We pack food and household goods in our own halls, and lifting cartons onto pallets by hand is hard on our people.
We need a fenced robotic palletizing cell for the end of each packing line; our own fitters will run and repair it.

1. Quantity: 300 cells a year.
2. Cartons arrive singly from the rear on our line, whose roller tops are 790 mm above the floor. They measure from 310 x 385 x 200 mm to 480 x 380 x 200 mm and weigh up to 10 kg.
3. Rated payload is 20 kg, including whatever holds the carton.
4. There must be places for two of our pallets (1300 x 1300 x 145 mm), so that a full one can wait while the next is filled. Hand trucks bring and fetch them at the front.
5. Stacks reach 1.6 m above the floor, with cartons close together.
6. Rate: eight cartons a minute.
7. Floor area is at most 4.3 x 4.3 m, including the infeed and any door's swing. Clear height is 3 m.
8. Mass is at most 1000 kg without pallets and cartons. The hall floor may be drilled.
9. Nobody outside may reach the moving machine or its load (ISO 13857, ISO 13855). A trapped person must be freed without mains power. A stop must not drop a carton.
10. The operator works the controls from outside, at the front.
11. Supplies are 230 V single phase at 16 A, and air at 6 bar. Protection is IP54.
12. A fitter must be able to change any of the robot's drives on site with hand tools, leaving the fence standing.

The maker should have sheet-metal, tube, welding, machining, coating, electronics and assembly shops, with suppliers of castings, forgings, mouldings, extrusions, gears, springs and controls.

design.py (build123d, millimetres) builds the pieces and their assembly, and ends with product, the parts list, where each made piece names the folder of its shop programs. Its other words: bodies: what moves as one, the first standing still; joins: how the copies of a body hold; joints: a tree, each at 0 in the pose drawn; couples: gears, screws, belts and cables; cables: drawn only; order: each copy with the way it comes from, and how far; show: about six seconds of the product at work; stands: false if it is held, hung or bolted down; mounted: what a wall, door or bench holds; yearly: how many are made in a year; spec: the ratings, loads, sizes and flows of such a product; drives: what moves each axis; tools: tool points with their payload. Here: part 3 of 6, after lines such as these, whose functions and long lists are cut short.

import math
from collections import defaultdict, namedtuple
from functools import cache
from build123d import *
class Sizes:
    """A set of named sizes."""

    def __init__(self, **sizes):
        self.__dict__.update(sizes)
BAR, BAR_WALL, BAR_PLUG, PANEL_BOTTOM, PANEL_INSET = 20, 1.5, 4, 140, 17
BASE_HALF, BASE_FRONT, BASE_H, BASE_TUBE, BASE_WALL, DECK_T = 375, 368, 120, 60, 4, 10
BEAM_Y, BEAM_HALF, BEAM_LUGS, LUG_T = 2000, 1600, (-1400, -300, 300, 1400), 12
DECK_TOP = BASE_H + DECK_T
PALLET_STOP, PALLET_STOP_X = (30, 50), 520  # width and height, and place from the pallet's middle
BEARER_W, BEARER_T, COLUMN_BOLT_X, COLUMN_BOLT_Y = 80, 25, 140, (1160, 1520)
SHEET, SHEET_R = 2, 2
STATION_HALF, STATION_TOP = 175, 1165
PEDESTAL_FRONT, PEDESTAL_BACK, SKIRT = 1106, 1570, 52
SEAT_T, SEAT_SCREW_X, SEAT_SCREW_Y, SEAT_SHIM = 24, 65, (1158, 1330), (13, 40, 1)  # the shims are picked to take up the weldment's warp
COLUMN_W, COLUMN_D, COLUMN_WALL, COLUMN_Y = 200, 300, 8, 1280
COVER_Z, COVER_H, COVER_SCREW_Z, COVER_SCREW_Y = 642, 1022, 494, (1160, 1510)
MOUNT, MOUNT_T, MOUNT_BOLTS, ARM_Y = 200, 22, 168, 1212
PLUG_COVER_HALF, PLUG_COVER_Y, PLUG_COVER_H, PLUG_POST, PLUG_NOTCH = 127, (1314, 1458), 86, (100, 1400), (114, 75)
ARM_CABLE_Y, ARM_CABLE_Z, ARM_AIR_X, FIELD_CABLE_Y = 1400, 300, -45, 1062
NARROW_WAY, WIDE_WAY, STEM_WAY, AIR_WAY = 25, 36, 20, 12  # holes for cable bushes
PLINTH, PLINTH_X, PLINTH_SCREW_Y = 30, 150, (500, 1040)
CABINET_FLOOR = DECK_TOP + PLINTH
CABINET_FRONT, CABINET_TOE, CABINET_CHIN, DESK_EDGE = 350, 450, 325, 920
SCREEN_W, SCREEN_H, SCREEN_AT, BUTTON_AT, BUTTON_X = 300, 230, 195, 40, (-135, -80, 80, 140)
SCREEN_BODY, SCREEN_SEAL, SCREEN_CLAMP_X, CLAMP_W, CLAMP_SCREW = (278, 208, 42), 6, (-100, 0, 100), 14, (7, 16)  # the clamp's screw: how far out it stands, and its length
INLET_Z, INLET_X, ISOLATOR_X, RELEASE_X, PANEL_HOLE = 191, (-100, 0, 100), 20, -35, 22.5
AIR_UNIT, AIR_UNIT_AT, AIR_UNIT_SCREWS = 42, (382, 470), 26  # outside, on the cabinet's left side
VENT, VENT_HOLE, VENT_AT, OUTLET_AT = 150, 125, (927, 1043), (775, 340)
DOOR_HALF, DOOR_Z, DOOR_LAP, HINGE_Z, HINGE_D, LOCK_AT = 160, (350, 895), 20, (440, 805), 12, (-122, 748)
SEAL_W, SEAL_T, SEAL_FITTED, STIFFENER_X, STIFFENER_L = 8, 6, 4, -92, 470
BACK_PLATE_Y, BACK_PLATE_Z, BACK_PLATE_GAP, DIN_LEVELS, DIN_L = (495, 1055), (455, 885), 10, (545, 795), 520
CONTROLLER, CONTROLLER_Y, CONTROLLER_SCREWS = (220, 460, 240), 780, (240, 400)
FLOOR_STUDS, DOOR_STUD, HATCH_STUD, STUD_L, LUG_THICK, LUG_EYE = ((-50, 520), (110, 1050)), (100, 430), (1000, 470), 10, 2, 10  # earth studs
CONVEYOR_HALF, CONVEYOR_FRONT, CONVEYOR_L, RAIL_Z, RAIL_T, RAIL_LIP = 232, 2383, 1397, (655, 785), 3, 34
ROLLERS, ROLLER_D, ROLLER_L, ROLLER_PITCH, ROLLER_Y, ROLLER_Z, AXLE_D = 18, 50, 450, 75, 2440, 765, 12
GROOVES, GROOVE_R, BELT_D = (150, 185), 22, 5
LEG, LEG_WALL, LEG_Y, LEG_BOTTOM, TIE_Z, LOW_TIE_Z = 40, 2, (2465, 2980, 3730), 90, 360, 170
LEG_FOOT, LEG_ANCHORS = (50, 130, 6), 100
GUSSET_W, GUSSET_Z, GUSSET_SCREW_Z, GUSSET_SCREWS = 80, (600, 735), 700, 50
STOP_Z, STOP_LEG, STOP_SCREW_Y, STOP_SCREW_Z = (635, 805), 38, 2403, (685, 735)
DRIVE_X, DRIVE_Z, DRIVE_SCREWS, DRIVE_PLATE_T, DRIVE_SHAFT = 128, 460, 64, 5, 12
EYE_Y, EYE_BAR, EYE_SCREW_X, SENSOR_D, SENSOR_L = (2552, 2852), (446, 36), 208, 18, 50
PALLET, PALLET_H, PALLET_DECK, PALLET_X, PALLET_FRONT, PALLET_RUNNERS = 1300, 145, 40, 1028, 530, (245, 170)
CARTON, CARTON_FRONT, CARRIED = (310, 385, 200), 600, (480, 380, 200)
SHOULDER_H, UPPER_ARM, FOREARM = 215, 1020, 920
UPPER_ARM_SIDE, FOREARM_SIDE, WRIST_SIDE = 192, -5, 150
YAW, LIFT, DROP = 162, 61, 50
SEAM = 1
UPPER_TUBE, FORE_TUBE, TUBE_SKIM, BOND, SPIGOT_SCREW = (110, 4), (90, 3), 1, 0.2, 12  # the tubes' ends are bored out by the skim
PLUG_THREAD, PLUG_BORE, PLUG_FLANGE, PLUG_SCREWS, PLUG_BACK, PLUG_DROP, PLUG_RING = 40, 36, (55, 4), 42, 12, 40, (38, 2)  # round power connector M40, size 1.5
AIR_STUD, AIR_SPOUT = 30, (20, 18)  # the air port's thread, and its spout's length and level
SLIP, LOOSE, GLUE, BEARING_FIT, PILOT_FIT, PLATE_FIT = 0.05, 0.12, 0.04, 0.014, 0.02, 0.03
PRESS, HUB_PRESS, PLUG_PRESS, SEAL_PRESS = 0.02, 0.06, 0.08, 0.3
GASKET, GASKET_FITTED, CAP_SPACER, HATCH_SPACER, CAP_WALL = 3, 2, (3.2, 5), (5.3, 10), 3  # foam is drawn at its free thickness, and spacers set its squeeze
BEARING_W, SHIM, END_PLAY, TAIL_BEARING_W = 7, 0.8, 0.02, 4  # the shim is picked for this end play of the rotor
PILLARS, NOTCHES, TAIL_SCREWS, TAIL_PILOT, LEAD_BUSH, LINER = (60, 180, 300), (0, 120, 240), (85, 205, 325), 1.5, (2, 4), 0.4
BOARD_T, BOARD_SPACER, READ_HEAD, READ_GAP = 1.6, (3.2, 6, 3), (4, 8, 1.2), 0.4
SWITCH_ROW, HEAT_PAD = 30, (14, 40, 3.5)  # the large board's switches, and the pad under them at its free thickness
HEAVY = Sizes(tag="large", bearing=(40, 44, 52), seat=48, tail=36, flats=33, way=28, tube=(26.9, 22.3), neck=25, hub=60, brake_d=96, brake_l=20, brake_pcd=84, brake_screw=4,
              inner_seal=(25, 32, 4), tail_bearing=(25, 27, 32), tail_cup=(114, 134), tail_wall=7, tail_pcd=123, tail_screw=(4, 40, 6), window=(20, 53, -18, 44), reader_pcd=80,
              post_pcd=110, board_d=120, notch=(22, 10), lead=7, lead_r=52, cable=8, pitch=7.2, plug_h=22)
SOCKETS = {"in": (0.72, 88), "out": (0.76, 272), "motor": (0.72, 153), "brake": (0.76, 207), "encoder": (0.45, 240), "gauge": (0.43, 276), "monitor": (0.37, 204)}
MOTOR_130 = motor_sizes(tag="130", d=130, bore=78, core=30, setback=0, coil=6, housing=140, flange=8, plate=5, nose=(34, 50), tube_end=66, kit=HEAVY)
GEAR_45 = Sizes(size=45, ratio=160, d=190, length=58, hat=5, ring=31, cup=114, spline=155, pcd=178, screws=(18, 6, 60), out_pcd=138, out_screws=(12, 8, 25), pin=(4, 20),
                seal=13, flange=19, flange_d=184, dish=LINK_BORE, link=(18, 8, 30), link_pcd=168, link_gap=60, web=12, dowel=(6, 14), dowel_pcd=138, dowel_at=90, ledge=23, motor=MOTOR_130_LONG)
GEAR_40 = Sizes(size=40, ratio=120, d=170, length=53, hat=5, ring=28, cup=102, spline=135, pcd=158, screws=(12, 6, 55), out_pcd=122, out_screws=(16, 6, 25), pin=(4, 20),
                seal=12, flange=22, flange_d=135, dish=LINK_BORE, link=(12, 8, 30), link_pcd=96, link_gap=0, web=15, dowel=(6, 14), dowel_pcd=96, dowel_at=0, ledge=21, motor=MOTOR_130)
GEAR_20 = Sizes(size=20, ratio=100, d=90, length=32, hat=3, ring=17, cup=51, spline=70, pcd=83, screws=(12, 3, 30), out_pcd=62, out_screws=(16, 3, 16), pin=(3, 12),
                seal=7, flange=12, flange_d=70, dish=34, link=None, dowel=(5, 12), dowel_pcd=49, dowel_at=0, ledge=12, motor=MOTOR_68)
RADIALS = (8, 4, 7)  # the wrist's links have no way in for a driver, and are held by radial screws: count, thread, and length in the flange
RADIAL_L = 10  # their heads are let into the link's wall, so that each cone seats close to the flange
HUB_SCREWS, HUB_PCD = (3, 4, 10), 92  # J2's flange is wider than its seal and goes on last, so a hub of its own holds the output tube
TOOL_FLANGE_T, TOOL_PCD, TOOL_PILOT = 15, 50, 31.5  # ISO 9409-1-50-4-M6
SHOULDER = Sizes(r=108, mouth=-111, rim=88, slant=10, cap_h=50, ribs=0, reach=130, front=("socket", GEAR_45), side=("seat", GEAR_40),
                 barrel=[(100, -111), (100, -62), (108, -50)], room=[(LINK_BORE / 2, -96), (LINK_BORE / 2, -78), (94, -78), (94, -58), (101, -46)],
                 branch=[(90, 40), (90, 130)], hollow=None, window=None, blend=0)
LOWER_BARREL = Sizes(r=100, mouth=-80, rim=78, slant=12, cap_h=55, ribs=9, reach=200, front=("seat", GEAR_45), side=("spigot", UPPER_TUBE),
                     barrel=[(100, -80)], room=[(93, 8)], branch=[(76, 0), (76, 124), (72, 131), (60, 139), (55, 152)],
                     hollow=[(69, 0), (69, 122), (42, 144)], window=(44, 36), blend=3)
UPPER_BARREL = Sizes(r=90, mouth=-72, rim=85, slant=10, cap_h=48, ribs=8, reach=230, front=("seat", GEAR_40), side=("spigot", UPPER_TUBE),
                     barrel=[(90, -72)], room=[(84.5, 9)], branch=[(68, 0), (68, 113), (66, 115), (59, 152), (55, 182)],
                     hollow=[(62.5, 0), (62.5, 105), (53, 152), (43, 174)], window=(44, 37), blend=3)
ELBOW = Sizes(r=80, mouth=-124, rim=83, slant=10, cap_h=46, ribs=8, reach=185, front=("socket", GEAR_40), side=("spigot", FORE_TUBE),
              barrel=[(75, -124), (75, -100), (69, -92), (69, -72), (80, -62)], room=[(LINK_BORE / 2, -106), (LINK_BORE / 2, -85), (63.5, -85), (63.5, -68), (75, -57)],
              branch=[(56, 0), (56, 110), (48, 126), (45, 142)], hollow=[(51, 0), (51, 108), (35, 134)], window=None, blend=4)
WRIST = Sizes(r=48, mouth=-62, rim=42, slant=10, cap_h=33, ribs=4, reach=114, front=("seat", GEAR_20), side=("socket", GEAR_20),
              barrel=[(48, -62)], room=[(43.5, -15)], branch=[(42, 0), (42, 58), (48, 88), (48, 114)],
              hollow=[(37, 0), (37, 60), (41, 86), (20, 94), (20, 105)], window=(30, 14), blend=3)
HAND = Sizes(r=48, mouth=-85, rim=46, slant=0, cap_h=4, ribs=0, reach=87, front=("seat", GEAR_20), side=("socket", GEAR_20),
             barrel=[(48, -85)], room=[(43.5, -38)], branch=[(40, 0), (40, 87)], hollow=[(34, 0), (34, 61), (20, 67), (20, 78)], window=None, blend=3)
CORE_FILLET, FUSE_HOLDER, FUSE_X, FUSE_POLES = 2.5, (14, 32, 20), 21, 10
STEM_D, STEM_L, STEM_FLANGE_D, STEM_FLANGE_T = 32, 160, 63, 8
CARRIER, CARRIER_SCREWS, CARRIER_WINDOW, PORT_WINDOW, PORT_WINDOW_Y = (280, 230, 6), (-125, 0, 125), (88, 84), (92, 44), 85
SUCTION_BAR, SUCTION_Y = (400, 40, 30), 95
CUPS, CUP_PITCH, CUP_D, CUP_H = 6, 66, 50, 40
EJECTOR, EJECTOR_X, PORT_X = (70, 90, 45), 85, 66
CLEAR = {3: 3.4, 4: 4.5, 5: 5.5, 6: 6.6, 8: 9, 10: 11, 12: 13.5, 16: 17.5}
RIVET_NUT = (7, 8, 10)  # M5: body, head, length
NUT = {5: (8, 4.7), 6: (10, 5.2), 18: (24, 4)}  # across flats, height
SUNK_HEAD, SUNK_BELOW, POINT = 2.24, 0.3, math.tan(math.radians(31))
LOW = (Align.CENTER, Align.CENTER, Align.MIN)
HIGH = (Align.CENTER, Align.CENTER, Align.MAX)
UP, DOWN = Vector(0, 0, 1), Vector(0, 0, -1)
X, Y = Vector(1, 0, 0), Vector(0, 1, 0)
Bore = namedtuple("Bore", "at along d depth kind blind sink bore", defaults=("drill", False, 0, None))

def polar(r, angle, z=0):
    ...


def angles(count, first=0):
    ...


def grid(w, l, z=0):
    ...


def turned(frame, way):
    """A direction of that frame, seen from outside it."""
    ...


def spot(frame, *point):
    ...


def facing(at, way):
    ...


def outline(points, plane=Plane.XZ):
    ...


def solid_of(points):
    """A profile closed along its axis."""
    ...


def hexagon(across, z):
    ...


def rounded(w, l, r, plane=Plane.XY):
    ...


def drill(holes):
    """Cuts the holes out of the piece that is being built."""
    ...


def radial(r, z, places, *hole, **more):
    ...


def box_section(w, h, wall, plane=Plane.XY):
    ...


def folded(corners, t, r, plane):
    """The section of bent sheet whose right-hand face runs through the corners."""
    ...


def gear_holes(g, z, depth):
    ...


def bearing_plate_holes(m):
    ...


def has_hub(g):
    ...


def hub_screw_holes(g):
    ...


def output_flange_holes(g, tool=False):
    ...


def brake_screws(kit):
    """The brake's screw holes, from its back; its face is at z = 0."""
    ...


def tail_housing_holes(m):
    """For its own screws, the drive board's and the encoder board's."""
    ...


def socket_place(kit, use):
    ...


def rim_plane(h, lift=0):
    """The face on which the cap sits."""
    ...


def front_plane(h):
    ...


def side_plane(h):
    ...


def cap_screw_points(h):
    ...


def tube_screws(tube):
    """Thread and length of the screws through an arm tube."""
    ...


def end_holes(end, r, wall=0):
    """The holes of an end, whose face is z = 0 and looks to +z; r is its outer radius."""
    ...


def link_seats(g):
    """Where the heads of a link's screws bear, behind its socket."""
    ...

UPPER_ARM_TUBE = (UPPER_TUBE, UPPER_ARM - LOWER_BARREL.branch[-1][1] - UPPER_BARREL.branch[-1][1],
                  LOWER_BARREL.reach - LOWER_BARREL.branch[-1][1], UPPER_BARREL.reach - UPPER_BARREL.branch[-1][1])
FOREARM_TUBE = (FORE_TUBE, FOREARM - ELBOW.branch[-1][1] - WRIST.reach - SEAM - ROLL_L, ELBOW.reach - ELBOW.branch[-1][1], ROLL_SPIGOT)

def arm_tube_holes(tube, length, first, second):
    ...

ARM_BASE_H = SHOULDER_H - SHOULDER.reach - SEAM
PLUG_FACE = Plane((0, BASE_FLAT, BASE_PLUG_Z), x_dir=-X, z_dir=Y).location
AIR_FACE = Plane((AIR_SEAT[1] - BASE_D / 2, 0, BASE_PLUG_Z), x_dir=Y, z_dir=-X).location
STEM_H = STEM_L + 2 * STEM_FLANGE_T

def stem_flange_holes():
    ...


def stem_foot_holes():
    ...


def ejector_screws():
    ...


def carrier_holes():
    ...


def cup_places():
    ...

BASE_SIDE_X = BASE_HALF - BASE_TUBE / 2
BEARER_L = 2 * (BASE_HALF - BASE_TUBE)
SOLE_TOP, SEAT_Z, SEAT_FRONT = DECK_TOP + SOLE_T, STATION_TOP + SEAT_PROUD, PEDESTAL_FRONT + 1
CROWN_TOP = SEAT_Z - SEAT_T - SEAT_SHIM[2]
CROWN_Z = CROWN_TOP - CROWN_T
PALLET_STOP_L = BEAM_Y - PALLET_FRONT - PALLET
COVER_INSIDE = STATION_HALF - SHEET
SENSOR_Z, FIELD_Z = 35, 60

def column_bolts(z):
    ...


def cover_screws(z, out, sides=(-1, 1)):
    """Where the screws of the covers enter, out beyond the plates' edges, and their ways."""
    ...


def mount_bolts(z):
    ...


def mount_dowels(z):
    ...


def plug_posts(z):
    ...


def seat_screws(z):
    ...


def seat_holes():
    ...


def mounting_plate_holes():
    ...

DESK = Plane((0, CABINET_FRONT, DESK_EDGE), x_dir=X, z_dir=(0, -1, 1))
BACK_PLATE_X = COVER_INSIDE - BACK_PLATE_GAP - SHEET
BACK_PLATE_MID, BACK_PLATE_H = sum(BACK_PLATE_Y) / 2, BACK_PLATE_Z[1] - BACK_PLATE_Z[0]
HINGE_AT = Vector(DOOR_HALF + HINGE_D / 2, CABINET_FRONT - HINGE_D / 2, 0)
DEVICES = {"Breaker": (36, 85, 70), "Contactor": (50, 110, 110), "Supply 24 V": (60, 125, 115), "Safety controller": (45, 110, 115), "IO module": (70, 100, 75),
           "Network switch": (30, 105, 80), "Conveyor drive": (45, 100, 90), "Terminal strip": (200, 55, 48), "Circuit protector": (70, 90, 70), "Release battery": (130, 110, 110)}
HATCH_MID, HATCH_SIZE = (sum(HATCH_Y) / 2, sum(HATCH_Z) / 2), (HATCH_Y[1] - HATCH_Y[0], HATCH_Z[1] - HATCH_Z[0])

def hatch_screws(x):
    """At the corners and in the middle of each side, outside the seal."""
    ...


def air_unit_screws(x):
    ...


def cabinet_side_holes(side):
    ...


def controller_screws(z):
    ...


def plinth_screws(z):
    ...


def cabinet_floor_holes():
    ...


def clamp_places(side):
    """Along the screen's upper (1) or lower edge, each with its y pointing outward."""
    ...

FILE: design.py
@cache
def make_vent(depth):
    """A louvred filter in the cabinet's wall; the deep one has the fan."""
    with BuildPart() as vent:
        extrude(rounded(VENT, VENT, 4), 10)
        Box(VENT_HOLE - 8, VENT_HOLE - 1, depth, align=HIGH)
        Cylinder(VENT_HOLE / 2 - 8, depth, align=HIGH, mode=Mode.SUBTRACT)
        with Locations((0, 0, 5)), GridLocations(0, 10, 1, 12):
            Box(VENT - 26, 4, 12, mode=Mode.SUBTRACT)
        for a in angles(2):  # two tongues, rooted 16 behind the wall, spring out behind the coated sheet
            half, tip = VENT_HOLE / 2, -SHEET - 0.2
            extrude(outline([(half - 4, -18), (half - 0.3, -18), (half + 0.6, tip), (half - 0.9, tip), (half - 1.7, -16), (half - 4, -16)], Plane.XZ.rotated((0, 0, a))), 15, both=True)
    return vent.part


@cache
def make_controller():
    w, l, h = CONTROLLER
    with BuildPart() as controller:
        extrude(rounded(w, l, 6), h)
        Box(CONTROLLER_SCREWS[0] + 16, l - 20, 4, align=LOW)
        with Locations((0, 0, h / 2)), GridLocations(w, 16, 2, 20):
            Box(6, 7, h - 80, mode=Mode.SUBTRACT)
        drill([Bore(p, UP, CLEAR[5], 4) for p in grid(*CONTROLLER_SCREWS)])
    return controller.part


def back_plate_screws():
    return grid(BACK_PLATE_Y[1] - BACK_PLATE_Y[0] - 30, BACK_PLATE_H - 30, SHEET)


def din_levels():
    """The rails' places on the back plate, whose y points down."""
    return [sum(BACK_PLATE_Z) / 2 - z for z in DIN_LEVELS]


def back_plate_holes():
    return [Bore(Vector(side * (DIN_L / 2 - 12), y, SHEET), DOWN, RIVET_NUT[0], SHEET, sink=RIVET_NUT[1]) for side in (-1, 1) for y in din_levels()]


@cache
def make_back_plate():
    with BuildPart() as plate:
        extrude(rounded(BACK_PLATE_Y[1] - BACK_PLATE_Y[0], BACK_PLATE_H, 4), SHEET)
        drill([*back_plate_holes(), *[Bore(p, DOWN, CLEAR[5], SHEET) for p in back_plate_screws()]])
    return plate.part


def plate_batten_holes():
    return [Bore(Vector(0, BACK_PLATE_GAP / 2, z), -Y, 5, BACK_PLATE_GAP, "tap") for z in (15, BACK_PLATE_H - 15)]


@cache
def make_plate_batten():
    with BuildPart() as batten:
        Box(20, BACK_PLATE_GAP, BACK_PLATE_H, align=LOW)
        drill(plate_batten_holes())
    return batten.part


@cache
def make_din_rail():
    half = [(13.5, 0), (13.5, 6.5), (17.5, 6.5), (17.5, 7.5), (12.5, 7.5), (12.5, 1)]  # EN 60715, 35 x 7.5
    with BuildPart() as rail:
        extrude(outline([*half, *[(-y, z) for y, z in half[::-1]]], Plane.YZ), DIN_L / 2, both=True)
        drill([Bore(X * side * (DIN_L / 2 - 12), UP, CLEAR[5], 1) for side in (-1, 1)])
    return rail.part


@cache
def make_duct():
    with BuildPart() as duct:
        extrude(box_section(40, 50, 1.5, Plane.YZ.shift_origin((0, 0, 25))), DIN_L / 2, both=True)
        with Locations((0, 0, 25)), GridLocations(20, 0, 25, 1):
            Box(8, 44, 36, mode=Mode.SUBTRACT)
    return duct.part


@cache
def make_device(name):
    """A unit that clips on the rail, with a step for its terminals above and below."""
    w, h, d = DEVICES[name]
    half = [(17.5, 7.5), (17.5, 6.5), (16.9, 6.5), (17.6, 4), (19.2, 4), (19.2, 12), (21, 12), (21, 7.5), (h / 2, 7.5), (h / 2, 0.7 * d), (h / 2 - 14, 0.7 * d), (h / 2 - 14, d)]
    with BuildPart() as device:
        extrude(outline([*half, *[(-y, z) for y, z in half[::-1]]], Plane.YZ), w / 2, both=True)
        with Locations((0, 0, 0.7 * d)), GridLocations(12, h - 14, w // 12, 2):
            Cylinder(2.5, 8, mode=Mode.SUBTRACT)
    return device.part


@cache
def make_air_unit():
    """Its block, with the shut-off knob in front, the regulator above and the bowl and its drain below."""
    r = AIR_UNIT / 2
    with BuildPart() as unit:
        extrude(rounded(AIR_UNIT, AIR_UNIT, 2), r, both=True)
        revolve(outline(solid_of([(4, -105), (4, -92), (r - 8, -92), (r - 3, -84), (r - 3, r + 10), (r - 6, r + 10), (r - 6, r + 40)])), Axis.Z)
        with Locations(Plane.XZ.offset(r)):
            Cylinder(13, 16, align=LOW)
        drill([Bore(p - Vector(0, *AIR_UNIT_AT), X, CLEAR[5], AIR_UNIT) for p in air_unit_screws(-r)])
    return unit.part


@cache
def make_barrel_sensor():
    with BuildPart() as sensor:
        Cylinder(SENSOR_D / 2, SENSOR_L, align=HIGH)
        extrude(hexagon(NUT[SENSOR_D][0], 0), 4)
        with Locations((0, 0, 4)):  # the lens lies behind the steel collar
            Hole(SENSOR_D / 2 - 2, 1)
    return sensor.part


# ================================================================ conveyor
RAIL_INSIDE = CONVEYOR_HALF - RAIL_T
LEG_X, LEG_L = CONVEYOR_HALF - LEG / 2, RAIL_Z[0] - LEG_BOTTOM


def roller_y(k):
    return ROLLER_Y + k * ROLLER_PITCH


def gusset_screws(x):
    return [Vector(x, y + dy, GUSSET_SCREW_Z) for y in LEG_Y for dy in (-GUSSET_SCREWS / 2, GUSSET_SCREWS / 2)]

def stop_screws(x):
    return [Vector(x, STOP_SCREW_Y, z) for z in STOP_SCREW_Z]


def eye_screws(x, z):
    return [Vector(x, y, z) for y in EYE_Y]


def conveyor_rail_holes(side):
    x = side * CONVEYOR_HALF
    return [*[Bore(p, -side * X, CLEAR[6], RAIL_T) for p in gusset_screws(x) + stop_screws(x)], *[Bore(p, UP, CLEAR[6], RAIL_T) for p in eye_screws(side * EYE_SCREW_X, RAIL_Z[0])]]


@cache
def make_conveyor_rail(side):
    corners = [(side * x, z) for x, z in ((CONVEYOR_HALF - RAIL_LIP, RAIL_Z[0]), (CONVEYOR_HALF, RAIL_Z[0]), (CONVEYOR_HALF, RAIL_Z[1]))][::side]
    with BuildPart() as rail:
        extrude(folded(corners, RAIL_T, 4, Plane.XZ.offset(-CONVEYOR_FRONT - 5)), CONVEYOR_L - 5, dir=Y)
        drill([*conveyor_rail_holes(side), *[Bore(Vector(side * CONVEYOR_HALF, roller_y(k), ROLLER_Z), -side * X, AXLE_D + 0.2, RAIL_T) for k in range(ROLLERS)]])
    return rail.part


@cache
def make_stop_plate():
    half, front = CONVEYOR_HALF + RAIL_T, CONVEYOR_FRONT - RAIL_T
    with BuildPart() as plate:
        extrude(folded([(-half, front + STOP_LEG), (-half, front), (half, front), (half, front + STOP_LEG)], RAIL_T, 4, Plane.XY.offset(STOP_Z[0])), STOP_Z[1] - STOP_Z[0], dir=UP)
        drill([Bore(p, -side * X, CLEAR[6], RAIL_T) for side in (-1, 1) for p in stop_screws(side * half)])
    return plate.part


@cache
def make_gusset():
    with BuildPart() as gusset:
        with BuildSketch():
            with Locations((0, GUSSET_Z[0] - GUSSET_SCREW_Z)):
                RectangleRounded(GUSSET_W, GUSSET_Z[1] - GUSSET_Z[0], 6, align=(Align.CENTER, Align.MIN))
            with GridLocations(GUSSET_SCREWS, 0, 2, 1):
                Circle(CLEAR[6] / 2, mode=Mode.SUBTRACT)
        extrude(amount=RAIL_T)
    return gusset.part


@cache
def make_levelling_foot():
    with BuildPart() as foot:
        with BuildSketch():
            RectangleRounded(*LEG_FOOT[:2], 4)
            with GridLocations(0, LEG_ANCHORS, 1, 2):
                Circle(CLEAR[10] / 2, mode=Mode.SUBTRACT)
        extrude(amount=LEG_FOOT[2])
        revolve(outline(solid_of([(16, LEG_FOOT[2]), (12, 16), (8, 16), (8, LEG_BOTTOM - 4)])), Axis.Z)
        extrude(hexagon(24, LEG_BOTTOM - 14), 10)
        extrude(rounded(LEG, LEG, 3, Plane.XY.offset(LEG_BOTTOM - 4)), 4)
        extrude(rounded(LEG - 2 * LEG_WALL + PLUG_PRESS, LEG - 2 * LEG_WALL + PLUG_PRESS, 1.2, Plane.XY.offset(LEG_BOTTOM)), 25)
    return foot.part


def groove(z):
    """The points of a belt groove, along z."""
    r, w = ROLLER_D / 2, BELT_D / 2 + 0.7
    return [(r, z - w - 1), (GROOVE_R - 1, z - w), (GROOVE_R - BELT_D / 2, z - w + 1.5), (GROOVE_R - BELT_D / 2, z + w - 1.5), (GROOVE_R - 1, z + w), (r, z + w + 1)]


@cache
def make_roller():
    r, end, bore = ROLLER_D / 2, ROLLER_L / 2, AXLE_D / 2 + 1.05
    with BuildPart() as roller:
        revolve(outline([(bore, -end), (r, -end, 2), *groove(GROOVES[0]), *groove(GROOVES[1]), (r, end, 2), (bore, end), (bore, end - 15), (17, end - 15), (17, GROOVES[0] - 10),
                         (r - 1.5, GROOVES[0] - 18), (r - 1.5, 15 - end), (bore, 15 - end)]), Axis.Z)
    return roller.part


@cache
def make_roller_axle():
    r, end = AXLE_D / 2, ROLLER_L / 2 + 0.1
    half = [(r + 1, end), (r + 4, end), (r + 4, RAIL_INSIDE), (r, RAIL_INSIDE), (r, CONVEYOR_HALF)]
    with BuildPart() as axle:
        revolve(outline(solid_of([*[(x, -z) for x, z in half[::-1]], *half])), Axis.Z)
    return axle.part


@cache
def make_belt(centres):
    with BuildPart() as belt:
        with BuildLine() as path:
            Line((0, GROOVE_R), (centres, GROOVE_R))
            CenterArc((centres, 0), GROOVE_R, 90, -180)
            Line((centres, -GROOVE_R), (0, -GROOVE_R))
            CenterArc((0, 0), GROOVE_R, 270, -180)
        with BuildSketch(Plane((0, GROOVE_R, 0), z_dir=X)):
            Circle(BELT_D / 2)
        sweep(path=path.wire())
    return belt.part


PULLEY_Z = (-8, 7, 15)  # back, hub's root and hub's end, from the groove


def pulley_section():
    r, w, bore = ROLLER_D / 2, BELT_D / 2 + 0.5, DRIVE_SHAFT / 2
    back, root, end = PULLEY_Z
    return [(bore, back), (r, back, 0.5), (r, -w), (GROOVE_R - BELT_D / 2, -w), (GROOVE_R - BELT_D / 2, w), (r, w), (r, root, 0.5), (14, root), (14, end, 0.5), (bore, end, 0.5)]


def pulley_holes():
    return radial(14, sum(PULLEY_Z[1:]) / 2, [0], 4, 9, "tap")


@cache
def make_pulley():
    with BuildPart() as pulley:
        revolve(outline(pulley_section()), Axis.Z)
        drill(pulley_holes())
    return pulley.part


@cache
def make_motor_plate():
    """The slots let the motor down to tension its belt."""
    with BuildPart() as plate:
        with BuildSketch():
            with Locations((0, TIE_Z + LEG / 2 - DRIVE_Z)):
                Rectangle(100, DRIVE_Z + 55 - TIE_Z - LEG / 2, align=(Align.CENTER, Align.MIN))
            fillet(vertices().group_by(Axis.Y)[-1], 10)
            SlotCenterToCenter(8, 32, rotation=90, mode=Mode.SUBTRACT)
            with GridLocations(DRIVE_SCREWS, DRIVE_SCREWS, 2, 2):
                SlotCenterToCenter(8, CLEAR[5], rotation=90, mode=Mode.SUBTRACT)
        extrude(amount=DRIVE_PLATE_T)
    return plate.part


def gear_motor_holes():
    return [Bore(p, DOWN, 5, 12) for p in grid(DRIVE_SCREWS, DRIVE_SCREWS)]


@cache
def make_gear_motor():
    with BuildPart() as motor:
        extrude(rounded(80, 80, 6), -55)
        revolve(outline(solid_of([(30, -170), (35, -165), (35, -55), (15, -55), (15, 3)])), Axis.Z)
        drill([*gear_motor_holes(), Bore(UP * 3, DOWN, DRIVE_SHAFT + 0.1, 33)])
    return motor.part


@cache
def make_gear_motor_shaft():
    with BuildPart() as shaft:
        revolve(outline(solid_of([((DRIVE_SHAFT - GLUE) / 2, -30), ((DRIVE_SHAFT - GLUE) / 2, 40)])), Axis.Z)
        with Locations((DRIVE_SHAFT / 2, 0, 40)):
            Box(2, 12, 30, mode=Mode.SUBTRACT)
    return shaft.part


@cache
def make_eye_bar():
    """Ties the rails, and holds a sensor that looks up between two rollers."""
    with BuildPart() as bar:
        with BuildSketch():
            RectangleRounded(*EYE_BAR, 4)
            Circle(SENSOR_D / 2 + 0.25, mode=Mode.SUBTRACT)
            with GridLocations(2 * EYE_SCREW_X, 0, 2, 1):
                Circle(CLEAR[6] / 2, mode=Mode.SUBTRACT)
        extrude(amount=RAIL_T)
    return bar.part


# ================================================================ pallets and cartons
@cache
def make_pallet():
    outer, middle = PALLET_RUNNERS
    gap = (PALLET - 2 * outer - middle) / 2
    with BuildPart() as pallet:
        extrude(rounded(PALLET, PALLET, 4), PALLET_H)
        with GridLocations(middle + gap, 0, 2, 1):
            Box(gap, PALLET, PALLET_H - PALLET_DECK, align=LOW, mode=Mode.SUBTRACT)
        with Locations((0, 0, 32)), GridLocations(0, 600, 1, 2):
            Box(PALLET, 250, PALLET_H - PALLET_DECK - 32, align=LOW, mode=Mode.SUBTRACT)
    return pallet.part


@cache
def make_carton(w, l, h):
    with BuildPart() as carton:
        Box(w, l, h, align=LOW)
        chamfer(carton.edges(), 2.5)
    return carton.part


# ================================================================ where each copy goes, and in what order
PLACES, BODIES, JOINS, GROUPS, ORDER, CABLES = defaultdict(list), defaultdict(list, frame=[]), [], [], [], []


def put(piece, *places, body="frame"):
    """Places copies of a piece on a body and gives their names."""
    names = [f"{piece}-{len(PLACES[piece]) + k + 1}" for k in range(len(places))]
    PLACES[piece] += places
    BODIES[body] += names
    return names


def step(names, way=None, travel=60, then=()):
    """Puts copies in from a way; then lists the further moves of their way in, from inside outward."""
    if then:
        return {"put": names, "path": [list(Vector(way) * travel), *[list(move) for move in then]]}
    return {"put": names} if way is None else {"put": names, "from": list(way), "travel": travel}


def group(name, steps):
    """Builds the steps aside, and gives the name that puts them in as one."""
    GROUPS.append({"group": name, "steps": steps})
    return ["@" + name]


def join(these, those, how):
    JOINS.extend([a, b, how] for a in these for b in those)


def screws(kind, d, length, frame, seats, body="frame", then=(), deep=0):
    """Screws at seats (point, way in) of a frame, and the steps that put them in."""
    by_way = defaultdict(list)
    for at, way in seats:
        name = put(f"{kind} screw M{d}x{length}", frame * facing(at, -way), body=body)
        by_way[tuple(round(v, 5) for v in turned(frame, -way))] += name
    return [step(names, way, length + deep + 2, then) for way, names in by_way.items()]


def bolts(seats):
    """M6 screws through two sheets of the conveyor, each with a locking nut."""
    return [*screws("Button", 6, 14, WORLD, seats), *[step(put("Locking nut", facing(at + way * 2 * RAIL_T, way)), way, 10) for at, way in seats]]


def bush(hole, length, at, way, into, body="frame", then=()):
    """The step that pushes a cable bush into a piece's hole."""
    name = put(f"Cable bush {hole}x{length}", facing(at, way), body=body)
    join(into, name, "press")
    return step(name, way, length + 2, then)


def rivet_nuts(frame, holes, into):
    nuts = put("Rivet nut", *[frame * facing(h.at, -h.along) for h in holes])
    join(into, nuts, "crimp")
    return step(nuts, turned(frame, -holes[0].along), 15)


def earth_stud(face, into, body="frame"):
    """A clinched stud with a lug and a nut of its own, on the inner face of a sheet."""
    stud, way = put("Earth stud", face * Pos(0, 0, -SHEET), body=body), turned(face, UP)
    join(into, stud, "press")
    return [step(stud, -way, STUD_L + 2), step(put("Earth lug", face, body=body), way, 15), step(put("Earth nut", face * Pos(0, 0, LUG_THICK), body=body), way, 15)]


def seats(holes):
    """Where the heads of screws bear in these holes."""
    return [(h.at + h.along * ((h.bore[1] if h.bore else 0) + (SUNK_BELOW if h.sink else 0)), h.along) for h in holes]


def toward(points, way):
    return [(p, way) for p in points]


def laid(start, way, across):
    """The place of a bar that runs from start along way."""
    return Plane(Vector(start), x_dir=Vector(across), z_dir=Vector(way)).location


def cable(d, finish, *corners):
    """A cable round corners (body, point), bent at a little over three diameters."""
    corners = [c if isinstance(c[0], str) else ("frame", Vector(*c)) for c in corners]
    ways = [(b[1] - a[1]).normalized() for a, b in zip(corners, corners[1:])]
    cuts = [0, *(3.1 * d * math.tan(math.radians(a.get_angle(b)) / 2) for a, b in zip(ways, ways[1:])), 0]
    through = []
    for k, way in enumerate(ways):
        (first, a), (second, b) = corners[k:k + 2]
        share = min(1, (b - a).length / max(cuts[k] + cuts[k + 1], 1e-9))
        ends = [(first, a + way * cuts[k] * share), (second, b - way * cuts[k + 1] * share)]
        for body, p in ends:
            if not through or math.dist(through[-1][1], tuple(p)) > 1:
                through.append([body, [round(v, 2) for v in p], [round(v, 4) for v in way]])
    CABLES.append({"d": d, "finish": finish, "through": through})


def on(body, frame, *points):
    return [(body, spot(frame, *tuple(p))) for p in points]


WORLD = Location()


def lay_base():
    beam_at = laid((-BEAM_HALF, BEAM_Y + BASE_H / 2, BASE_H / 2), X, Y)
    beam = put("Stop beam", beam_at)
    corner = BASE_FRONT + BASE_TUBE / 2
    sides = [put("Base side", laid((side * BASE_SIDE_X, corner, BASE_H / 2), Y, -side * X)) for side in (-1, 1)]
    front = put("Base front", laid((-BASE_SIDE_X, corner, BASE_H / 2), X, Y))
    bearers = put("Bearer", *[laid((-BEARER_L / 2, y, BASE_H - BEARER_T / 2), X, Y) for y in COLUMN_BOLT_Y])
    lugs = put("Anchor lug", *[Pos(x, BEAM_Y + BASE_H, 0) for x in BEAM_LUGS])
    stops = put("Pallet stop", *[laid((x + dx, BEAM_Y - PALLET_STOP_L, PALLET_STOP[1] / 2), Y, X) for x in (-PALLET_X, PALLET_X) for dx in (-PALLET_STOP_X, PALLET_STOP_X)])
    deck = put("Deck", Pos(0, 0, BASE_H))
    plinths = put("Plinth", *[laid((x, CABINET_TOE, DECK_TOP + PLINTH / 2), Y, X) for x in (-PLINTH_X, PLINTH_X)])
    both = sides[0] + sides[1]
    join(both, beam + front + bearers + deck, "weld")
    join(beam, lugs + stops, "weld")
    join(deck, plinths + beam + front, "weld")
    ORDER.extend([step(beam), step(both, UP, 130), step(front, UP, 130), step(bearers, UP, 130), step(lugs, Y), step(stops, -Y), step(deck, UP), step(plinths, UP),
                  bush(NARROW_WAY, BASE_WALL, (0, BEAM_Y, FIELD_Z), -Y, beam, then=[DOWN * BASE_H]), bush(NARROW_WAY, BASE_WALL, (0, BEAM_Y + BASE_H, FIELD_Z), Y, beam),
                  bush(WIDE_WAY, DECK_T, (0, FIELD_CABLE_Y, DECK_TOP), UP, deck)])
    for side in (-1, 1):
        plug = put("Beam plug", facing((side * BEAM_HALF, BEAM_Y + BASE_H / 2, BASE_H / 2), side * X))
        join(plug, beam, "press")
        ORDER.append(step(plug, side * X))
    ORDER.append(step(put("Pallet sensor", *[facing((x, BEAM_Y, SENSOR_Z), -Y) for x in (-PALLET_X, PALLET_X)]), -Y))


def lay_pedestal():
    sole, column, crown = put("Sole plate", Pos(0, 0, DECK_TOP)), put("Column", Pos(0, COLUMN_Y, SOLE_TOP)), put("Crown plate", Pos(0, 0, CROWN_Z))
    join(column, sole + crown, "weld")
    shims, seat = put("Seat shim", *[Pos(p) for p in seat_screws(CROWN_TOP)]), put("Seat plate", Pos(0, 0, SEAT_Z - SEAT_T))
    covers = put("Pedestal cover", Pos(0, 0, COVER_Z), Pos(0, 0, COVER_Z) * Rot(0, 180, 0))
    ORDER.extend([step(group("column", [step(sole), step(column, UP), step(crown, UP)]), UP), bush(NARROW_WAY, COLUMN_WALL, (0, COLUMN_Y - COLUMN_D / 2, ARM_CABLE_Z), -Y, column),
                  *screws("Cap", 16, 55, WORLD, toward(column_bolts(SOLE_TOP), DOWN)), step(shims, UP, 10), step(seat, UP),
                  *screws("Cap", 12, 30, Pos(0, 0, SEAT_Z - SEAT_T), seats(seat_holes()[:4]), deep=13), step(covers[:1], X, 200), step(covers[1:], -X, 200),
                  *screws("Button", 5, 10, WORLD, cover_screws(COVER_Z - COVER_SCREW_Z, SHEET)), step(put("Pedestal lid", Pos(0, 0, STATION_TOP)), UP),
                  *screws("Button", 5, 12, WORLD, cover_screws(COVER_Z + COVER_SCREW_Z, 2 * SHEET)),
                  *[bush(way, SEAT_T, (x, ARM_CABLE_Y, SEAT_Z), UP, seat) for way, x in ((WIDE_WAY, 0), (AIR_WAY, ARM_AIR_X))]])


def through_hatch(point):
    """The moves that take a piece from a point in the empty cabinet out through the hatch."""
    return [Vector(0, *HATCH_MID) - point, -X * 2 * STATION_HALF]


def panel_device(piece, frame, behind="Contact block"):
    """A head from the front of a panel, and its nut or contact block from behind."""
    return [step(put(piece, frame), turned(frame, UP), 20), step(put(behind, frame * Pos(0, 0, -SHEET)), turned(frame, DOWN), 60, through_hatch(spot(frame, 0, 0, -60)))]


BACK_PLATE = laid((BACK_PLATE_X + SHEET, BACK_PLATE_MID, sum(BACK_PLATE_Z) / 2), -X, Y)
ON_RAILS = [("Terminal strip", 0, 100), ("Circuit protector", 0, -60), ("Release battery", 0, -170), ("Breaker", 1, -210), ("Contactor", 1, -160), ("Contactor", 1, -105),
            ("Supply 24 V", 1, -45), ("Safety controller", 1, 20), ("IO module", 1, 85), ("Network switch", 1, 142), ("Conveyor drive", 1, 190)]
ISOLATOR, RELEASE = [DESK.location * Pos(x, BUTTON_AT, 0) for x in (ISOLATOR_X, RELEASE_X)]
DOOR_Y, HATCH_X = CABINET_FRONT - SEAL_FITTED, -STATION_HALF - SEAL_FITTED
FLOOR_EARTHS = [Pos(*at, CABINET_FLOOR + SHEET) for at in FLOOR_STUDS]
DOOR_EARTH, HATCH_EARTH = laid((DOOR_STUD[0], DOOR_Y, DOOR_STUD[1]), Y, -X), laid((HATCH_X, *HATCH_STUD), X, Y)
FAN = laid((STATION_HALF, *VENT_AT), X, Y)
AIR_SERVICE = Pos(-STATION_HALF - AIR_UNIT / 2, *AIR_UNIT_AT)


def lay_screen():
    at, out = DESK.location * Pos(0, SCREEN_AT, 0), DESK.z_dir
    screen, glass, seal = put("Touch screen", at), put("Touch screen glass", at), put("Screen seal", at * Pos(0, 0, GASKET_FITTED - GASKET))
    join(screen, glass + seal, "glue")
    ORDER.append(step(group("screen", [step(screen + glass), step(seal, -out, 50)]), out))
    for side in (-1, 1):
        places = [at * place for place in clamp_places(side)]
        away = [-out * 60, *through_hatch(spot(places[1], 0, 0, -60))]
        ORDER.append(step(put("Screen clamp", *places), out, 3, [turned(places[0], Y) * 6, *away]))
        tops = [spot(place, 0, CLAMP_SCREW[0], -SHEET - CLAMP_SCREW[1]) for place in places]
        ORDER.extend(screws("Set", 4, CLAMP_SCREW[1], WORLD, toward(tops, out), then=away))


def lay_cabinet():
    floor, front = put("Cabinet floor", WORLD), put("Cabinet front", WORLD)
    right, left = put("Cabinet right side", Pos(COVER_INSIDE, 0, 0)), put("Cabinet left side", Pos(-STATION_HALF, 0, 0))
    battens = put("Plate batten", *[laid((COVER_INSIDE - BACK_PLATE_GAP / 2, y, BACK_PLATE_Z[0]), UP, Y) for y in (BACK_PLATE_Y[0] + 15, BACK_PLATE_Y[1] - 15)])
    join(right + left, floor + front, "weld")
    join(right, battens, "weld")
    join(floor, front, "weld")
    door, stiffener = put("Door", Pos(0, DOOR_Y, 0), body="door"), put("Door stiffener", Pos(STIFFENER_X, DOOR_Y + BAR / 2, (sum(DOOR_Z) - STIFFENER_L) / 2), body="door")
    seal = put("Door seal", laid((0, DOOR_Y, sum(DOOR_Z) / 2), Y, X), body="door")
    join(door, seal, "glue")
    pins = put("Hinge pin half", *[Pos(HINGE_AT + UP * z) for z in HINGE_Z])
    eyes = put("Hinge eye half", *[Pos(HINGE_AT + UP * z) for z in HINGE_Z], body="door")
    join(front, pins, "weld")
    join(door, eyes + stiffener, "weld")
    leaf = group("door", [step(door), step(stiffener, Y), step(eyes, X), *earth_stud(DOOR_EARTH, door, "door"), step(seal, Y)])
    pan = group("floor", [step(floor), rivet_nuts(WORLD, cabinet_floor_holes(), floor), *[s for face in FLOOR_EARTHS for s in earth_stud(face, floor)]])
    shell = group("cabinet", [step(right), step(battens, -X), step(pan, -X), step(front, -X), step(left, -X), step(pins, -Y),
                              rivet_nuts(Pos(-STATION_HALF, 0, 0), cabinet_side_holes(-1), left), {**step(leaf, UP, 25, [-Y * 60]), "turn": {"at": list(HINGE_AT), "axis": list(UP), "angle": 90}}])
    lock = laid((LOCK_AT[0], DOOR_Y - SHEET, LOCK_AT[1]), -Y, X)
    behind, out = through_hatch(spot(lock, 0, 0, -30)), -X * 2 * STATION_HALF
    ORDER.extend([step(shell, -Y, 100), *screws("Button", 6, 12, WORLD, toward(plinth_screws(CABINET_FLOOR + SHEET), DOWN), then=[UP * 100, out]),
                  step(put("Lock plate", lock, body="door") + put("Lock handle", lock, body="lock"), -Y, 30), step(put("Ring nut", lock * Pos(0, 0, -SHEET), body="door"), Y, 30, behind),
                  step(put("Lock cam", lock, body="lock"), Y, 30, behind), *screws("Button", 5, 10, lock, [(DOWN * 19, UP)], "lock", behind)])
    for at, way in ((Vector(0, FIELD_CABLE_Y, CABINET_FLOOR), UP), (Vector(0, PEDESTAL_FRONT, ARM_CABLE_Z), -Y)):
        ORDER.append(step(put("Grommet", facing(at, way)), way, 20, through_hatch(at + way * 20)))
    for piece, x in zip(("Stop button", "Start button", "Reset button", "Bay selector"), BUTTON_X):
        ORDER.extend(panel_device(piece, DESK.location * Pos(x, BUTTON_AT, 0)))
    for piece, x in zip(("Air inlet", "Mains inlet", "Cable gland"), INLET_X):
        ORDER.extend(panel_device(piece, facing((x, CABINET_TOE, INLET_Z), -Y), "Ring nut"))
    lay_screen()
    ORDER.extend([*panel_device("Release switch", RELEASE, "Release block"), *panel_device("Isolator", ISOLATOR, "Isolator block"),
                  step(put("Arm controller", Pos(0, CONTROLLER_Y, CABINET_FLOOR + SHEET)), UP, 50, [out]),
                  *screws("Button", 5, 12, WORLD, toward(controller_screws(CABINET_FLOOR + SHEET + 4), DOWN), then=[UP * CONTROLLER[2], out])])
    plate, duct = put("Back plate", BACK_PLATE), put("Wiring duct", BACK_PLATE * Pos(0, 0, SHEET))
    rails = put("DIN rail", *[BACK_PLATE * Pos(0, y, SHEET) for y in din_levels()])
    join(plate, duct, "glue")
    wired = [step(plate), rivet_nuts(BACK_PLATE, back_plate_holes(), plate), step(rails + duct, -X), *screws("Button", 5, 8, BACK_PLATE, [(h.at + UP, h.along) for h in back_plate_holes()])]
    for name, rail, x in ON_RAILS:
        device = put(name, BACK_PLATE * Pos(x, din_levels()[rail], SHEET))
        join(device, [rails[rail]], "snap")
        wired.append(step(device, -X, 20))
    ORDER.extend([step(group("back plate", wired), -X, 420), *screws("Button", 5, 10, BACK_PLATE, toward(back_plate_screws(), DOWN))])
    fan = put("Filter fan", FAN)
    join(fan, right, "snap")
    ORDER.append(step(fan, X, 70))
    outside = HATCH_X - SHEET
    hatch, outlet = put("Hatch", Pos(outside, 0, 0)), put("Outlet filter", laid((outside, *OUTLET_AT), -X, -Y))
    seal, spacers = put("Hatch seal", laid((HATCH_X, *HATCH_MID), X, Y)), put("Hatch spacer", *[facing(p, X) for p in hatch_screws(HATCH_X)])
    join(outlet, hatch, "snap")
    join(hatch, seal + spacers, "glue")
    cover = group("hatch", [step(hatch), *earth_stud(HATCH_EARTH, hatch), step(seal + spacers, X), step(outlet, -X)])
    ORDER.extend([step(cover, -X), *screws("Button", 5, 14, WORLD, toward(hatch_screws(outside), X)),
                  step(put("Air service unit", AIR_SERVICE), -X), *screws("Cap", 5, 50, WORLD, toward(air_unit_screws(-STATION_HALF - AIR_UNIT), X))])


# ---------------------------------------------------------------- arm
FOOT = Pos(0, ARM_Y, SEAT_Z + MOUNT_T)
SHOULDER_FRAME = FOOT * Rot(0, 0, YAW) * Pos(0, 0, SHOULDER_H)
UPPER_FRAME = SHOULDER_FRAME * Rot(0, -LIFT, 0)
FORE_FRAME = UPPER_FRAME * Pos(UPPER_ARM, 0, 0) * Rot(0, LIFT + DROP, 0)
WRIST_FRAME = FORE_FRAME * Pos(FOREARM, FOREARM_SIDE, 0)
HAND_FRAME = WRIST_FRAME * Rot(0, -DROP, 0) * Pos(0, -WRIST_SIDE, 0)
# Each housing's body and place
HOUSINGS = {"Shoulder housing": (SHOULDER, "shoulder", SHOULDER_FRAME * laid((0, 0, 0), -Y, DOWN)),
            "Lower barrel": (LOWER_BARREL, "upper arm", UPPER_FRAME * laid((0, UPPER_ARM_SIDE, 0), Y, X)),
            "Upper barrel": (UPPER_BARREL, "upper arm", UPPER_FRAME * laid((UPPER_ARM, UPPER_ARM_SIDE, 0), Y, -X)),
            "Elbow housing": (ELBOW, "forearm", FORE_FRAME * laid((0, FOREARM_SIDE, 0), -Y, X)),
            "Wrist housing": (WRIST, "wrist", WRIST_FRAME * laid((0, 0, 0), Y, -X)),
            "Hand housing": (HAND, "hand", HAND_FRAME * laid((0, 0, 0), UP, Y))}
AT = {name: at for name, (_, _, at) in HOUSINGS.items()}
ROLL_MOUTH = WRIST_FRAME * laid((-WRIST.reach - SEAM, 0, 0), X, Y)


def joint_sizes(gear, mouth, housing, output, **more):
    return Sizes(gear=gear, mouth=mouth, at=mouth * Pos(0, 0, SEAM - gear.length), housing=housing, output=output, **more)


AXES = {"J1": joint_sizes(GEAR_40, AT["Shoulder housing"] * side_plane(SHOULDER).location, "shoulder", "frame", way=UP, span=360, home=YAW - 90, speed=100, torque=(586, 802)),
        "J2": joint_sizes(GEAR_45, AT["Lower barrel"] * front_plane(LOWER_BARREL).location, "upper arm", "shoulder", way=turned(UPPER_FRAME, Y), span=125, home=90 - LIFT, speed=80, torque=(819, 1147)),
        "J3": joint_sizes(GEAR_40, AT["Upper barrel"] * front_plane(UPPER_BARREL).location, "upper arm", "forearm", way=turned(UPPER_FRAME, Y), span=160, home=LIFT + DROP, speed=100, torque=(586, 802)),
        "J4": joint_sizes(GEAR_20, ROLL_MOUTH, "forearm", "wrist", way=turned(FORE_FRAME, X), span=360, home=0, speed=180, torque=(52, 107)),
        "J5": joint_sizes(GEAR_20, AT["Wrist housing"] * front_plane(WRIST).location, "wrist", "hand", way=turned(UPPER_FRAME, Y), span=360, home=90 - DROP, speed=180, torque=(52, 107)),
        "J6": joint_sizes(GEAR_20, AT["Hand housing"] * front_plane(HAND).location, "hand", "tool", way=UP, span=360, home=0, speed=180, torque=(52, 107))}
TOOL = Pos(spot(AXES["J6"].at, 0, 0, GEAR_20.length + TOOL_FLANGE_T))
# The link that each output flange carries: the face of its socket
SOCKET_FACES = {"J1": FOOT * Pos(0, 0, ARM_BASE_H), "J2": AT["Shoulder housing"] * front_plane(SHOULDER).location, "J3": AT["Elbow housing"] * front_plane(ELBOW).location,
                "J4": AT["Wrist housing"] * side_plane(WRIST).location, "J5": AT["Hand housing"] * side_plane(HAND).location}


def output_frame(name):
    if name == "J6":
        return TOOL * Rot(0, 0, 157.5) * Rot(180, 0, 0) * Pos(0, 0, -GEAR_20.length - TOOL_FLANGE_T)
    return SOCKET_FACES[name] * Rot(180, 0, 0) * Pos(0, 0, -AXES[name].gear.length)


FUSE = output_frame("J3") * Pos(FUSE_X, 0, MOTOR_130.tube_end + 2)


def board_frame(j):
    return j.at * Pos(0, 0, j.gear.motor.board + BOARD_T) * Rot(180, 0, 0)

def lay_cartridge(name):
    """Builds a joint's drive aside, and gives the steps that fit it in its housing."""
    j, out = AXES[name], output_frame(name)
    g, at, fixed, rotor = j.gear, j.at, j.housing, name + " rotor"
    m, kit = g.motor, g.motor.kit
    front, rear = turned(at, UP), turned(at, DOWN)

    def part(piece, z=0, body=fixed):
        return put(piece, at * Pos(0, 0, z), body=body)

    housing, stator, plate = part(f"Motor housing {g.size}"), part(f"Stator {m.tag}"), part(f"Bearing plate {m.d}")
    shaft, magnets = part(f"Rotor shaft {m.tag}", body=rotor), part(f"Rotor {m.tag}", body=rotor)
    inner = [part(f"Bearing inner {kit.tag}", z, rotor) for z in (m.wall - BEARING_W, m.plate_back)]
    outer = [part(f"Bearing outer {kit.tag}", z) for z in (m.wall - BEARING_W, m.plate_back)]
    shim, inner_seal = part(f"Bearing shim {kit.tag}", m.wall - BEARING_W - END_PLAY - SHIM), part(f"Inner seal {kit.tag}", m.nose[1] - kit.inner_seal[2], rotor)
    pin = put("Dowel {}x{}".format(*g.pin), at * Pos(g.pcd / 2, 0, -m.flange - g.pin[0]), body=fixed)
    generator, flexspline, gauge = part(f"Wave generator {g.size}", body=rotor), part(f"Flexspline {g.size}"), part(f"Torque gauge {g.size}")
    spline = put(f"Circular spline {g.size}", out, body=j.output)
    gear = generator + flexspline + spline + part(f"Output bearing outer {g.size}") + put(f"Output bearing inner {g.size}", out, body=j.output)
    flange, tube = put("Tool flange" if name == "J6" else f"Output flange {g.size}", out, body=j.output), put(f"Output tube {m.tag}", out, body=j.output)
    hub = put(f"Output hub {g.size}", out, body=j.output) if has_hub(g) else flange
    brake, disc = part(f"Brake {kit.tag}", m.back), part(f"Brake disc {kit.tag}", m.back, rotor)
    fast_ring, slow_ring = part(f"Motor code ring {kit.tag}", m.tail_end, rotor), part(f"Output code ring {kit.tag}", -m.setback, j.output)
    tail, reader = part(f"Tail housing {kit.tag}", -m.setback), part(f"Encoder board {kit.tag}", m.reader)
    tail_inner, tail_outer = part(f"Tail bearing inner {kit.tag}", m.reader - TAIL_BEARING_W, j.output), part(f"Tail bearing outer {kit.tag}", m.reader - TAIL_BEARING_W)
    posts = [polar(kit.post_pcd / 2, a) for a in PILLARS]
    spacers = put("Board spacer", *[at * facing(p + UP * m.tail_back, DOWN) for p in posts], body=fixed)
    pad = put("Heat pad", board_frame(j) * Rot(0, 0, SOCKETS["motor"][1]) * Pos(SWITCH_ROW, 0, -BOARD_SPACER[2]), body=fixed) if kit is HEAVY else []
    board = put(f"Drive board {kit.tag}", board_frame(j), body=fixed)
    sockets = [copy for use in SOCKETS for copy in put({"in": f"Bus plug {kit.tag}", "out": f"Bus plug {kit.tag}", "motor": f"Motor plug {kit.tag}"}.get(use, "Signal plug"),
                                                     board_frame(j) * socket_place(kit, use), body=fixed)]
    grommet = put(f"Lead bush {m.plate}", at * Pos(bearing_plate_holes(m)[0].at), body=fixed)
    liners = put(f"Shaft bush {kit.tag}", out * Pos(0, 0, m.tube_end + 2), out * facing(UP * m.board, DOWN), body=j.output)
    dowels = put("Dowel {}x{}".format(*g.dowel), *[out * Pos(polar(g.dowel_pcd / 2, a, g.length + g.flange - g.dowel[1] / 2)) for a in angles(2, g.dowel_at)], body=j.output) if name != "J6" else []
    for these, those, how in ((housing, stator + plate, "glue"), (housing, pin, "press"), (plate, grommet, "press"), (shaft, inner[0] + inner[1] + generator + inner_seal, "press"),
                              (shaft, magnets + fast_ring, "glue"), (gauge, flexspline, "glue"), (tube, hub + slow_ring + tail_inner, "glue"), (tube, liners, "press"), (flange, dowels, "press"),
                              (tail, tail_outer, "press"), (tail, pad, "glue"), (board, sockets, "solder")):
        join(these, those, how)
    j.stator, j.magnets, j.generator, j.flexspline, j.spline = stator[0], magnets[0], generator[0], flexspline[0], spline[0]
    spindle = group(name + " spindle", [step(shaft), step(magnets, front, 110), step(inner[0] + outer[0], rear), step(inner[1] + outer[1], front, 70), step(inner_seal, front, 10)])
    gearing = group(name + " gear", [step(gear), step(gauge, rear, 10)])
    output = group(name + " output", [step(hub), step(tube, rear, 30), step(liners[:1], front, 20)])
    flanging = screws("Cap", *g.out_screws[1:], out, seats(output_flange_holes(g, name == "J6")[:g.out_screws[0]]), j.output) + [step(dowels, front, 20)] * bool(dowels)
    early, late = ([], [step(flange, front, 30), *screws("Cap", *HUB_SCREWS[1:], out, seats(hub_screw_holes(g)), j.output), *flanging]) if has_hub(g) else (flanging, [])
    cup = group(name + " tail", [step(tail), step(tail_inner + tail_outer, front, 50), step(reader, front, 50),
                                 *screws("Button", 3, 5, at, toward([polar(kit.reader_pcd / 2, a, m.reader + BOARD_T) for a in PILLARS], DOWN), fixed, deep=40)])
    driver = group(name + " board", [step(board), step(sockets, rear, 15)])
    cartridge = group(name + " cartridge", [
        step(housing), step(shim + stator + pin, front, 80), step(spindle, front, 110), step(plate, front, 70), step(grommet, front, 10), step(gearing, front, 70), step(output, front, 180),
        *early, step(brake + disc, rear, 70), *screws("Cap", kit.brake_screw, {3: 16, 4: 20}[kit.brake_screw], at * Pos(0, 0, m.back), seats(brake_screws(kit)), fixed),
        step(fast_ring, rear, 40), step(slow_ring, rear, 40),
        step(cup, rear, 60), *screws("Cap", *kit.tail_screw[:2], at, seats(tail_housing_holes(m)[:len(TAIL_SCREWS)]), fixed, deep=10), step(spacers + pad, rear, 10), step(driver, rear, 20),
        *screws("Button", 3, 10, at, toward([p + UP * m.board for p in posts], UP), fixed), step(liners[1:], rear, 40)])
    j.seal, j.flange = part(f"Lip seal {g.size}"), flange
    return [step(cartridge, front, 200), *screws("Cap", *g.screws[1:], at, seats(gear_holes(g, g.hat + g.ring, 0)), fixed), step(j.seal, front, 50), *late]


def lay_housing(name):
    _, body, at = HOUSINGS[name]
    return put(name, at, body=body)


def lay_cap(name, cap):
    h, body, at = HOUSINGS[name]
    rim, seat = at * rim_plane(h).location, at * rim_plane(h, GASKET_FITTED).location
    way, t = turned(rim, UP), CAP_WALL if h.ribs or h.slant else h.cap_h
    return [step(put(f"Gasket {2 * h.r}", rim, body=body), way, 40), step(put("Cap spacer", *[rim * Pos(p) for p in cap_screw_points(h)], body=body), way, 10),
            step(put(cap, seat, body=body), way, 60),
            *screws("Button" if h is HAND else "Cap", 3, 12 if h is HAND else 10, seat, toward([p + UP * t for p in cap_screw_points(h)], DOWN), body)]


def lay_link(name, link, r=0):
    """The steps that slide a link onto a joint's output flange and its two dowels, or the joint into the link, and screw it fast."""
    j, face = AXES[name], SOCKET_FACES[name]
    g = j.gear
    if g.link:
        return [step(link, turned(face, UP if name == "J2" else DOWN), 40), *screws("Cap", *g.link[1:], face, toward(link_seats(g), UP), j.output, deep=200)]
    return [step(link, turned(face, DOWN), 40), *screws("Countersunk", RADIALS[1], RADIAL_L, face, seats(end_holes(("socket", g), r)[:RADIALS[0]]), j.output, deep=r - g.spline // 2)]


def lay_arm():
    fitted = {name: lay_cartridge(name) for name in AXES}
    fuse = put("Wrist fuse", FUSE, body="forearm")
    join(AXES["J3"].flange, fuse, "glue")
    fitted["J3"].append(step(fuse, turned(FUSE, UP), 20))
    shoulder, lower, upper, elbow, wrist, hand = [lay_housing(name) for name in HOUSINGS]
    roll = put("Roll housing", ROLL_MOUTH, body="forearm")
    for j, housing in zip(AXES.values(), (shoulder, lower, upper, roll, wrist, hand)):
        join(j.seal, housing, "press")
    links = {"J4": group("wrist", [step(wrist), *fitted["J5"]]), "J5": group("hand", [step(hand), *fitted["J6"]])}
    at = AT["Lower barrel"] * laid((LOWER_BARREL.branch[-1][1], 0, 0), X, DOWN)
    tube, way = put("Upper arm tube", at, body="upper arm"), turned(at, UP)
    join(tube, lower + upper, "glue")
    links["J2"] = group("upper arm", [step(lower), step(tube, way), step(upper, way),
                                      *screws("Countersunk", *tube_screws(UPPER_TUBE), at, seats(arm_tube_holes(*UPPER_ARM_TUBE)), "upper arm"), *fitted["J2"], *fitted["J3"]])
    at = AT["Elbow housing"] * laid((ELBOW.branch[-1][1], 0, 0), X, DOWN)
    tube, way = put("Forearm tube", at, body="forearm"), turned(at, UP)
    join(tube, elbow, "glue")
    links["J3"] = group("forearm", [step(elbow), step(tube, way), step(group("roll", [step(roll), *fitted["J4"]]), way, 90),
                                    *screws("Countersunk", *tube_screws(FORE_TUBE), at, seats(arm_tube_holes(*FOREARM_TUBE)), "forearm")])
    base, plate, dowels = put("Arm base", FOOT), put("Mounting plate", FOOT * Pos(0, 0, -MOUNT_T)), put("Dowel 8x45", *[Pos(p) for p in mount_dowels(SEAT_Z - 10.5)])
    join(dowels, plate, "press")
    face, cover_top = FOOT * PLUG_FACE, SEAT_Z + PLUG_COVER_H + 1
    socket = group("base socket", [step(put("Base socket", face)), step(put("Socket ring", face * Pos(0, 0, 0.375 * PLUG_RING[1])), -Y, 20)])
    # The base is bolted to J1 from below before the mounting plate closes it; the upper arm and all that follows bolt on, and come off, with the shoulder in place
    shoulder = group("shoulder", [step(shoulder), *fitted["J1"], *lay_link("J1", base), step(socket, Y, 20),
                                  *screws("Cap", 4, 12, face, toward(grid(PLUG_SCREWS, PLUG_SCREWS, PLUG_FLANGE[1]), DOWN)), step(put("Air port", FOOT * AIR_FACE), -X, AIR_STUD + 5),
                                  step(group("arm foot", [step(plate), step(dowels, UP)]), DOWN), *screws("Cap", 10, 30, FOOT * Pos(0, 0, -MOUNT_T), seats(mounting_plate_holes()[:8]), deep=15)])
    ORDER.extend([step(shoulder, UP), *[s for p in mount_bolts(SEAT_Z + MOUNT_T) for s in screws("Cap", 12, 40, WORLD, [(p, DOWN)], then=[Vector(p.X, p.Y - ARM_Y) * 2])],
                  step(put("Base plug", face) + put("Base plug nut", face), Y, 25), step(put(f"Standoff M8x{PLUG_COVER_H - SHEET + 1}", *[Pos(p) for p in plug_posts(SEAT_Z)]), UP, 15),
                  step(put("Plug cover", Pos(0, 0, cover_top)), Y, 45, [UP * 100]), *screws("Button", 8, 12, WORLD, toward(plug_posts(cover_top), DOWN)), *lay_link("J2", links["J2"]),
                  *lay_link("J3", links["J3"]), *lay_link("J4", links["J4"], WRIST.branch[-1][0]), *lay_link("J5", links["J5"], HAND.branch[-1][0])])
    for name, cap in zip(HOUSINGS, ("Shoulder cap", "Lower cap", "Upper cap", "Elbow cap", "Wrist cap", "Hand lid")):
        ORDER.extend(lay_cap(name, cap))


CARRIER_AT = TOOL * Pos(0, 0, -STEM_H - CARRIER[2])
CARRIED_AT = CARRIER_AT * Pos(0, 0, -SUCTION_BAR[2] - CUP_H - CARRIED[2])


def lay_gripper():
    t = CARRIER[2]
    length, _, h = SUCTION_BAR
    stem, plug = put("Stem", TOOL, body="tool"), put("Tool plug", TOOL * Pos(0, 0, 4), body="tool")
    dowel = put("Dowel 6x14", TOOL * Pos(0, TOOL_PCD / 2, 0.5 - STEM_FLANGE_T), body="tool")
    dowels = put("Dowel 6x14", *[TOOL * Pos(h.at + DOWN * t) for h in stem_foot_holes() if h.kind == "ream"], body="tool")
    join(stem, dowel + plug + dowels, "press")
    heads = [(hole.at + DOWN * STEM_FLANGE_T, UP) for hole in stem_flange_holes()[:4]]
    column = group("stem", [step(stem), step(dowel + plug, UP, 40), step(dowels, DOWN, 20), bush(STEM_WAY, STEM_FLANGE_T, spot(TOOL, 0, 0, -STEM_H), DOWN, stem, "tool")])
    steps = [step(put("Carrier", CARRIER_AT, body="tool")), step(column, UP), *screws("Cap", 6, 16, CARRIER_AT, seats(carrier_holes()[:4]), "tool")]
    for side in (-1, 1):
        at = CARRIER_AT * Pos(0, side * SUCTION_Y, -h / 2) * laid((-side * length / 2, 0, 0), side * X, side * Y)
        bar = put("Suction bar", at, body="tool")
        plugs = put("Bar end", at * Pos(0, 0, length), at * Rot(180, 0, 0), body="tool")
        cups = put("Suction cup", *[CARRIER_AT * Pos(x, side * SUCTION_Y, -h) for x in cup_places()], body="tool")
        join(plugs, bar, "glue")
        steps += [step(bar, DOWN), step(plugs[:1], side * X, 20), step(plugs[1:], -side * X, 20), step(cups, DOWN, 20),
                  step(put("Hose fitting", CARRIER_AT * Pos(side * PORT_X, side * SUCTION_Y, 0), body="tool"), UP, 20),
                  *screws("Cap", 4, 12, CARRIER_AT, [(Vector(x, side * SUCTION_Y, t), DOWN) for x in CARRIER_SCREWS], "tool")]
    for piece, x in (("Ejector", -EJECTOR_X), ("Vacuum valve block", EJECTOR_X)):
        at = CARRIER_AT * Pos(x, 0, t)
        steps += [step(put(piece, at, body="tool"), UP), *screws("Cap", 5, 12, at, toward([p + UP * 4 for p in ejector_screws()], DOWN), "tool")]
    ORDER.extend([step(group("gripper", steps), DOWN, 30), *screws("Cap", 6, 16, TOOL, heads, "tool", deep=STEM_L + 20)])


# ---------------------------------------------------------------- conveyor
DRIVE = laid((DRIVE_X, LEG_Y[0], DRIVE_Z), X, Y)
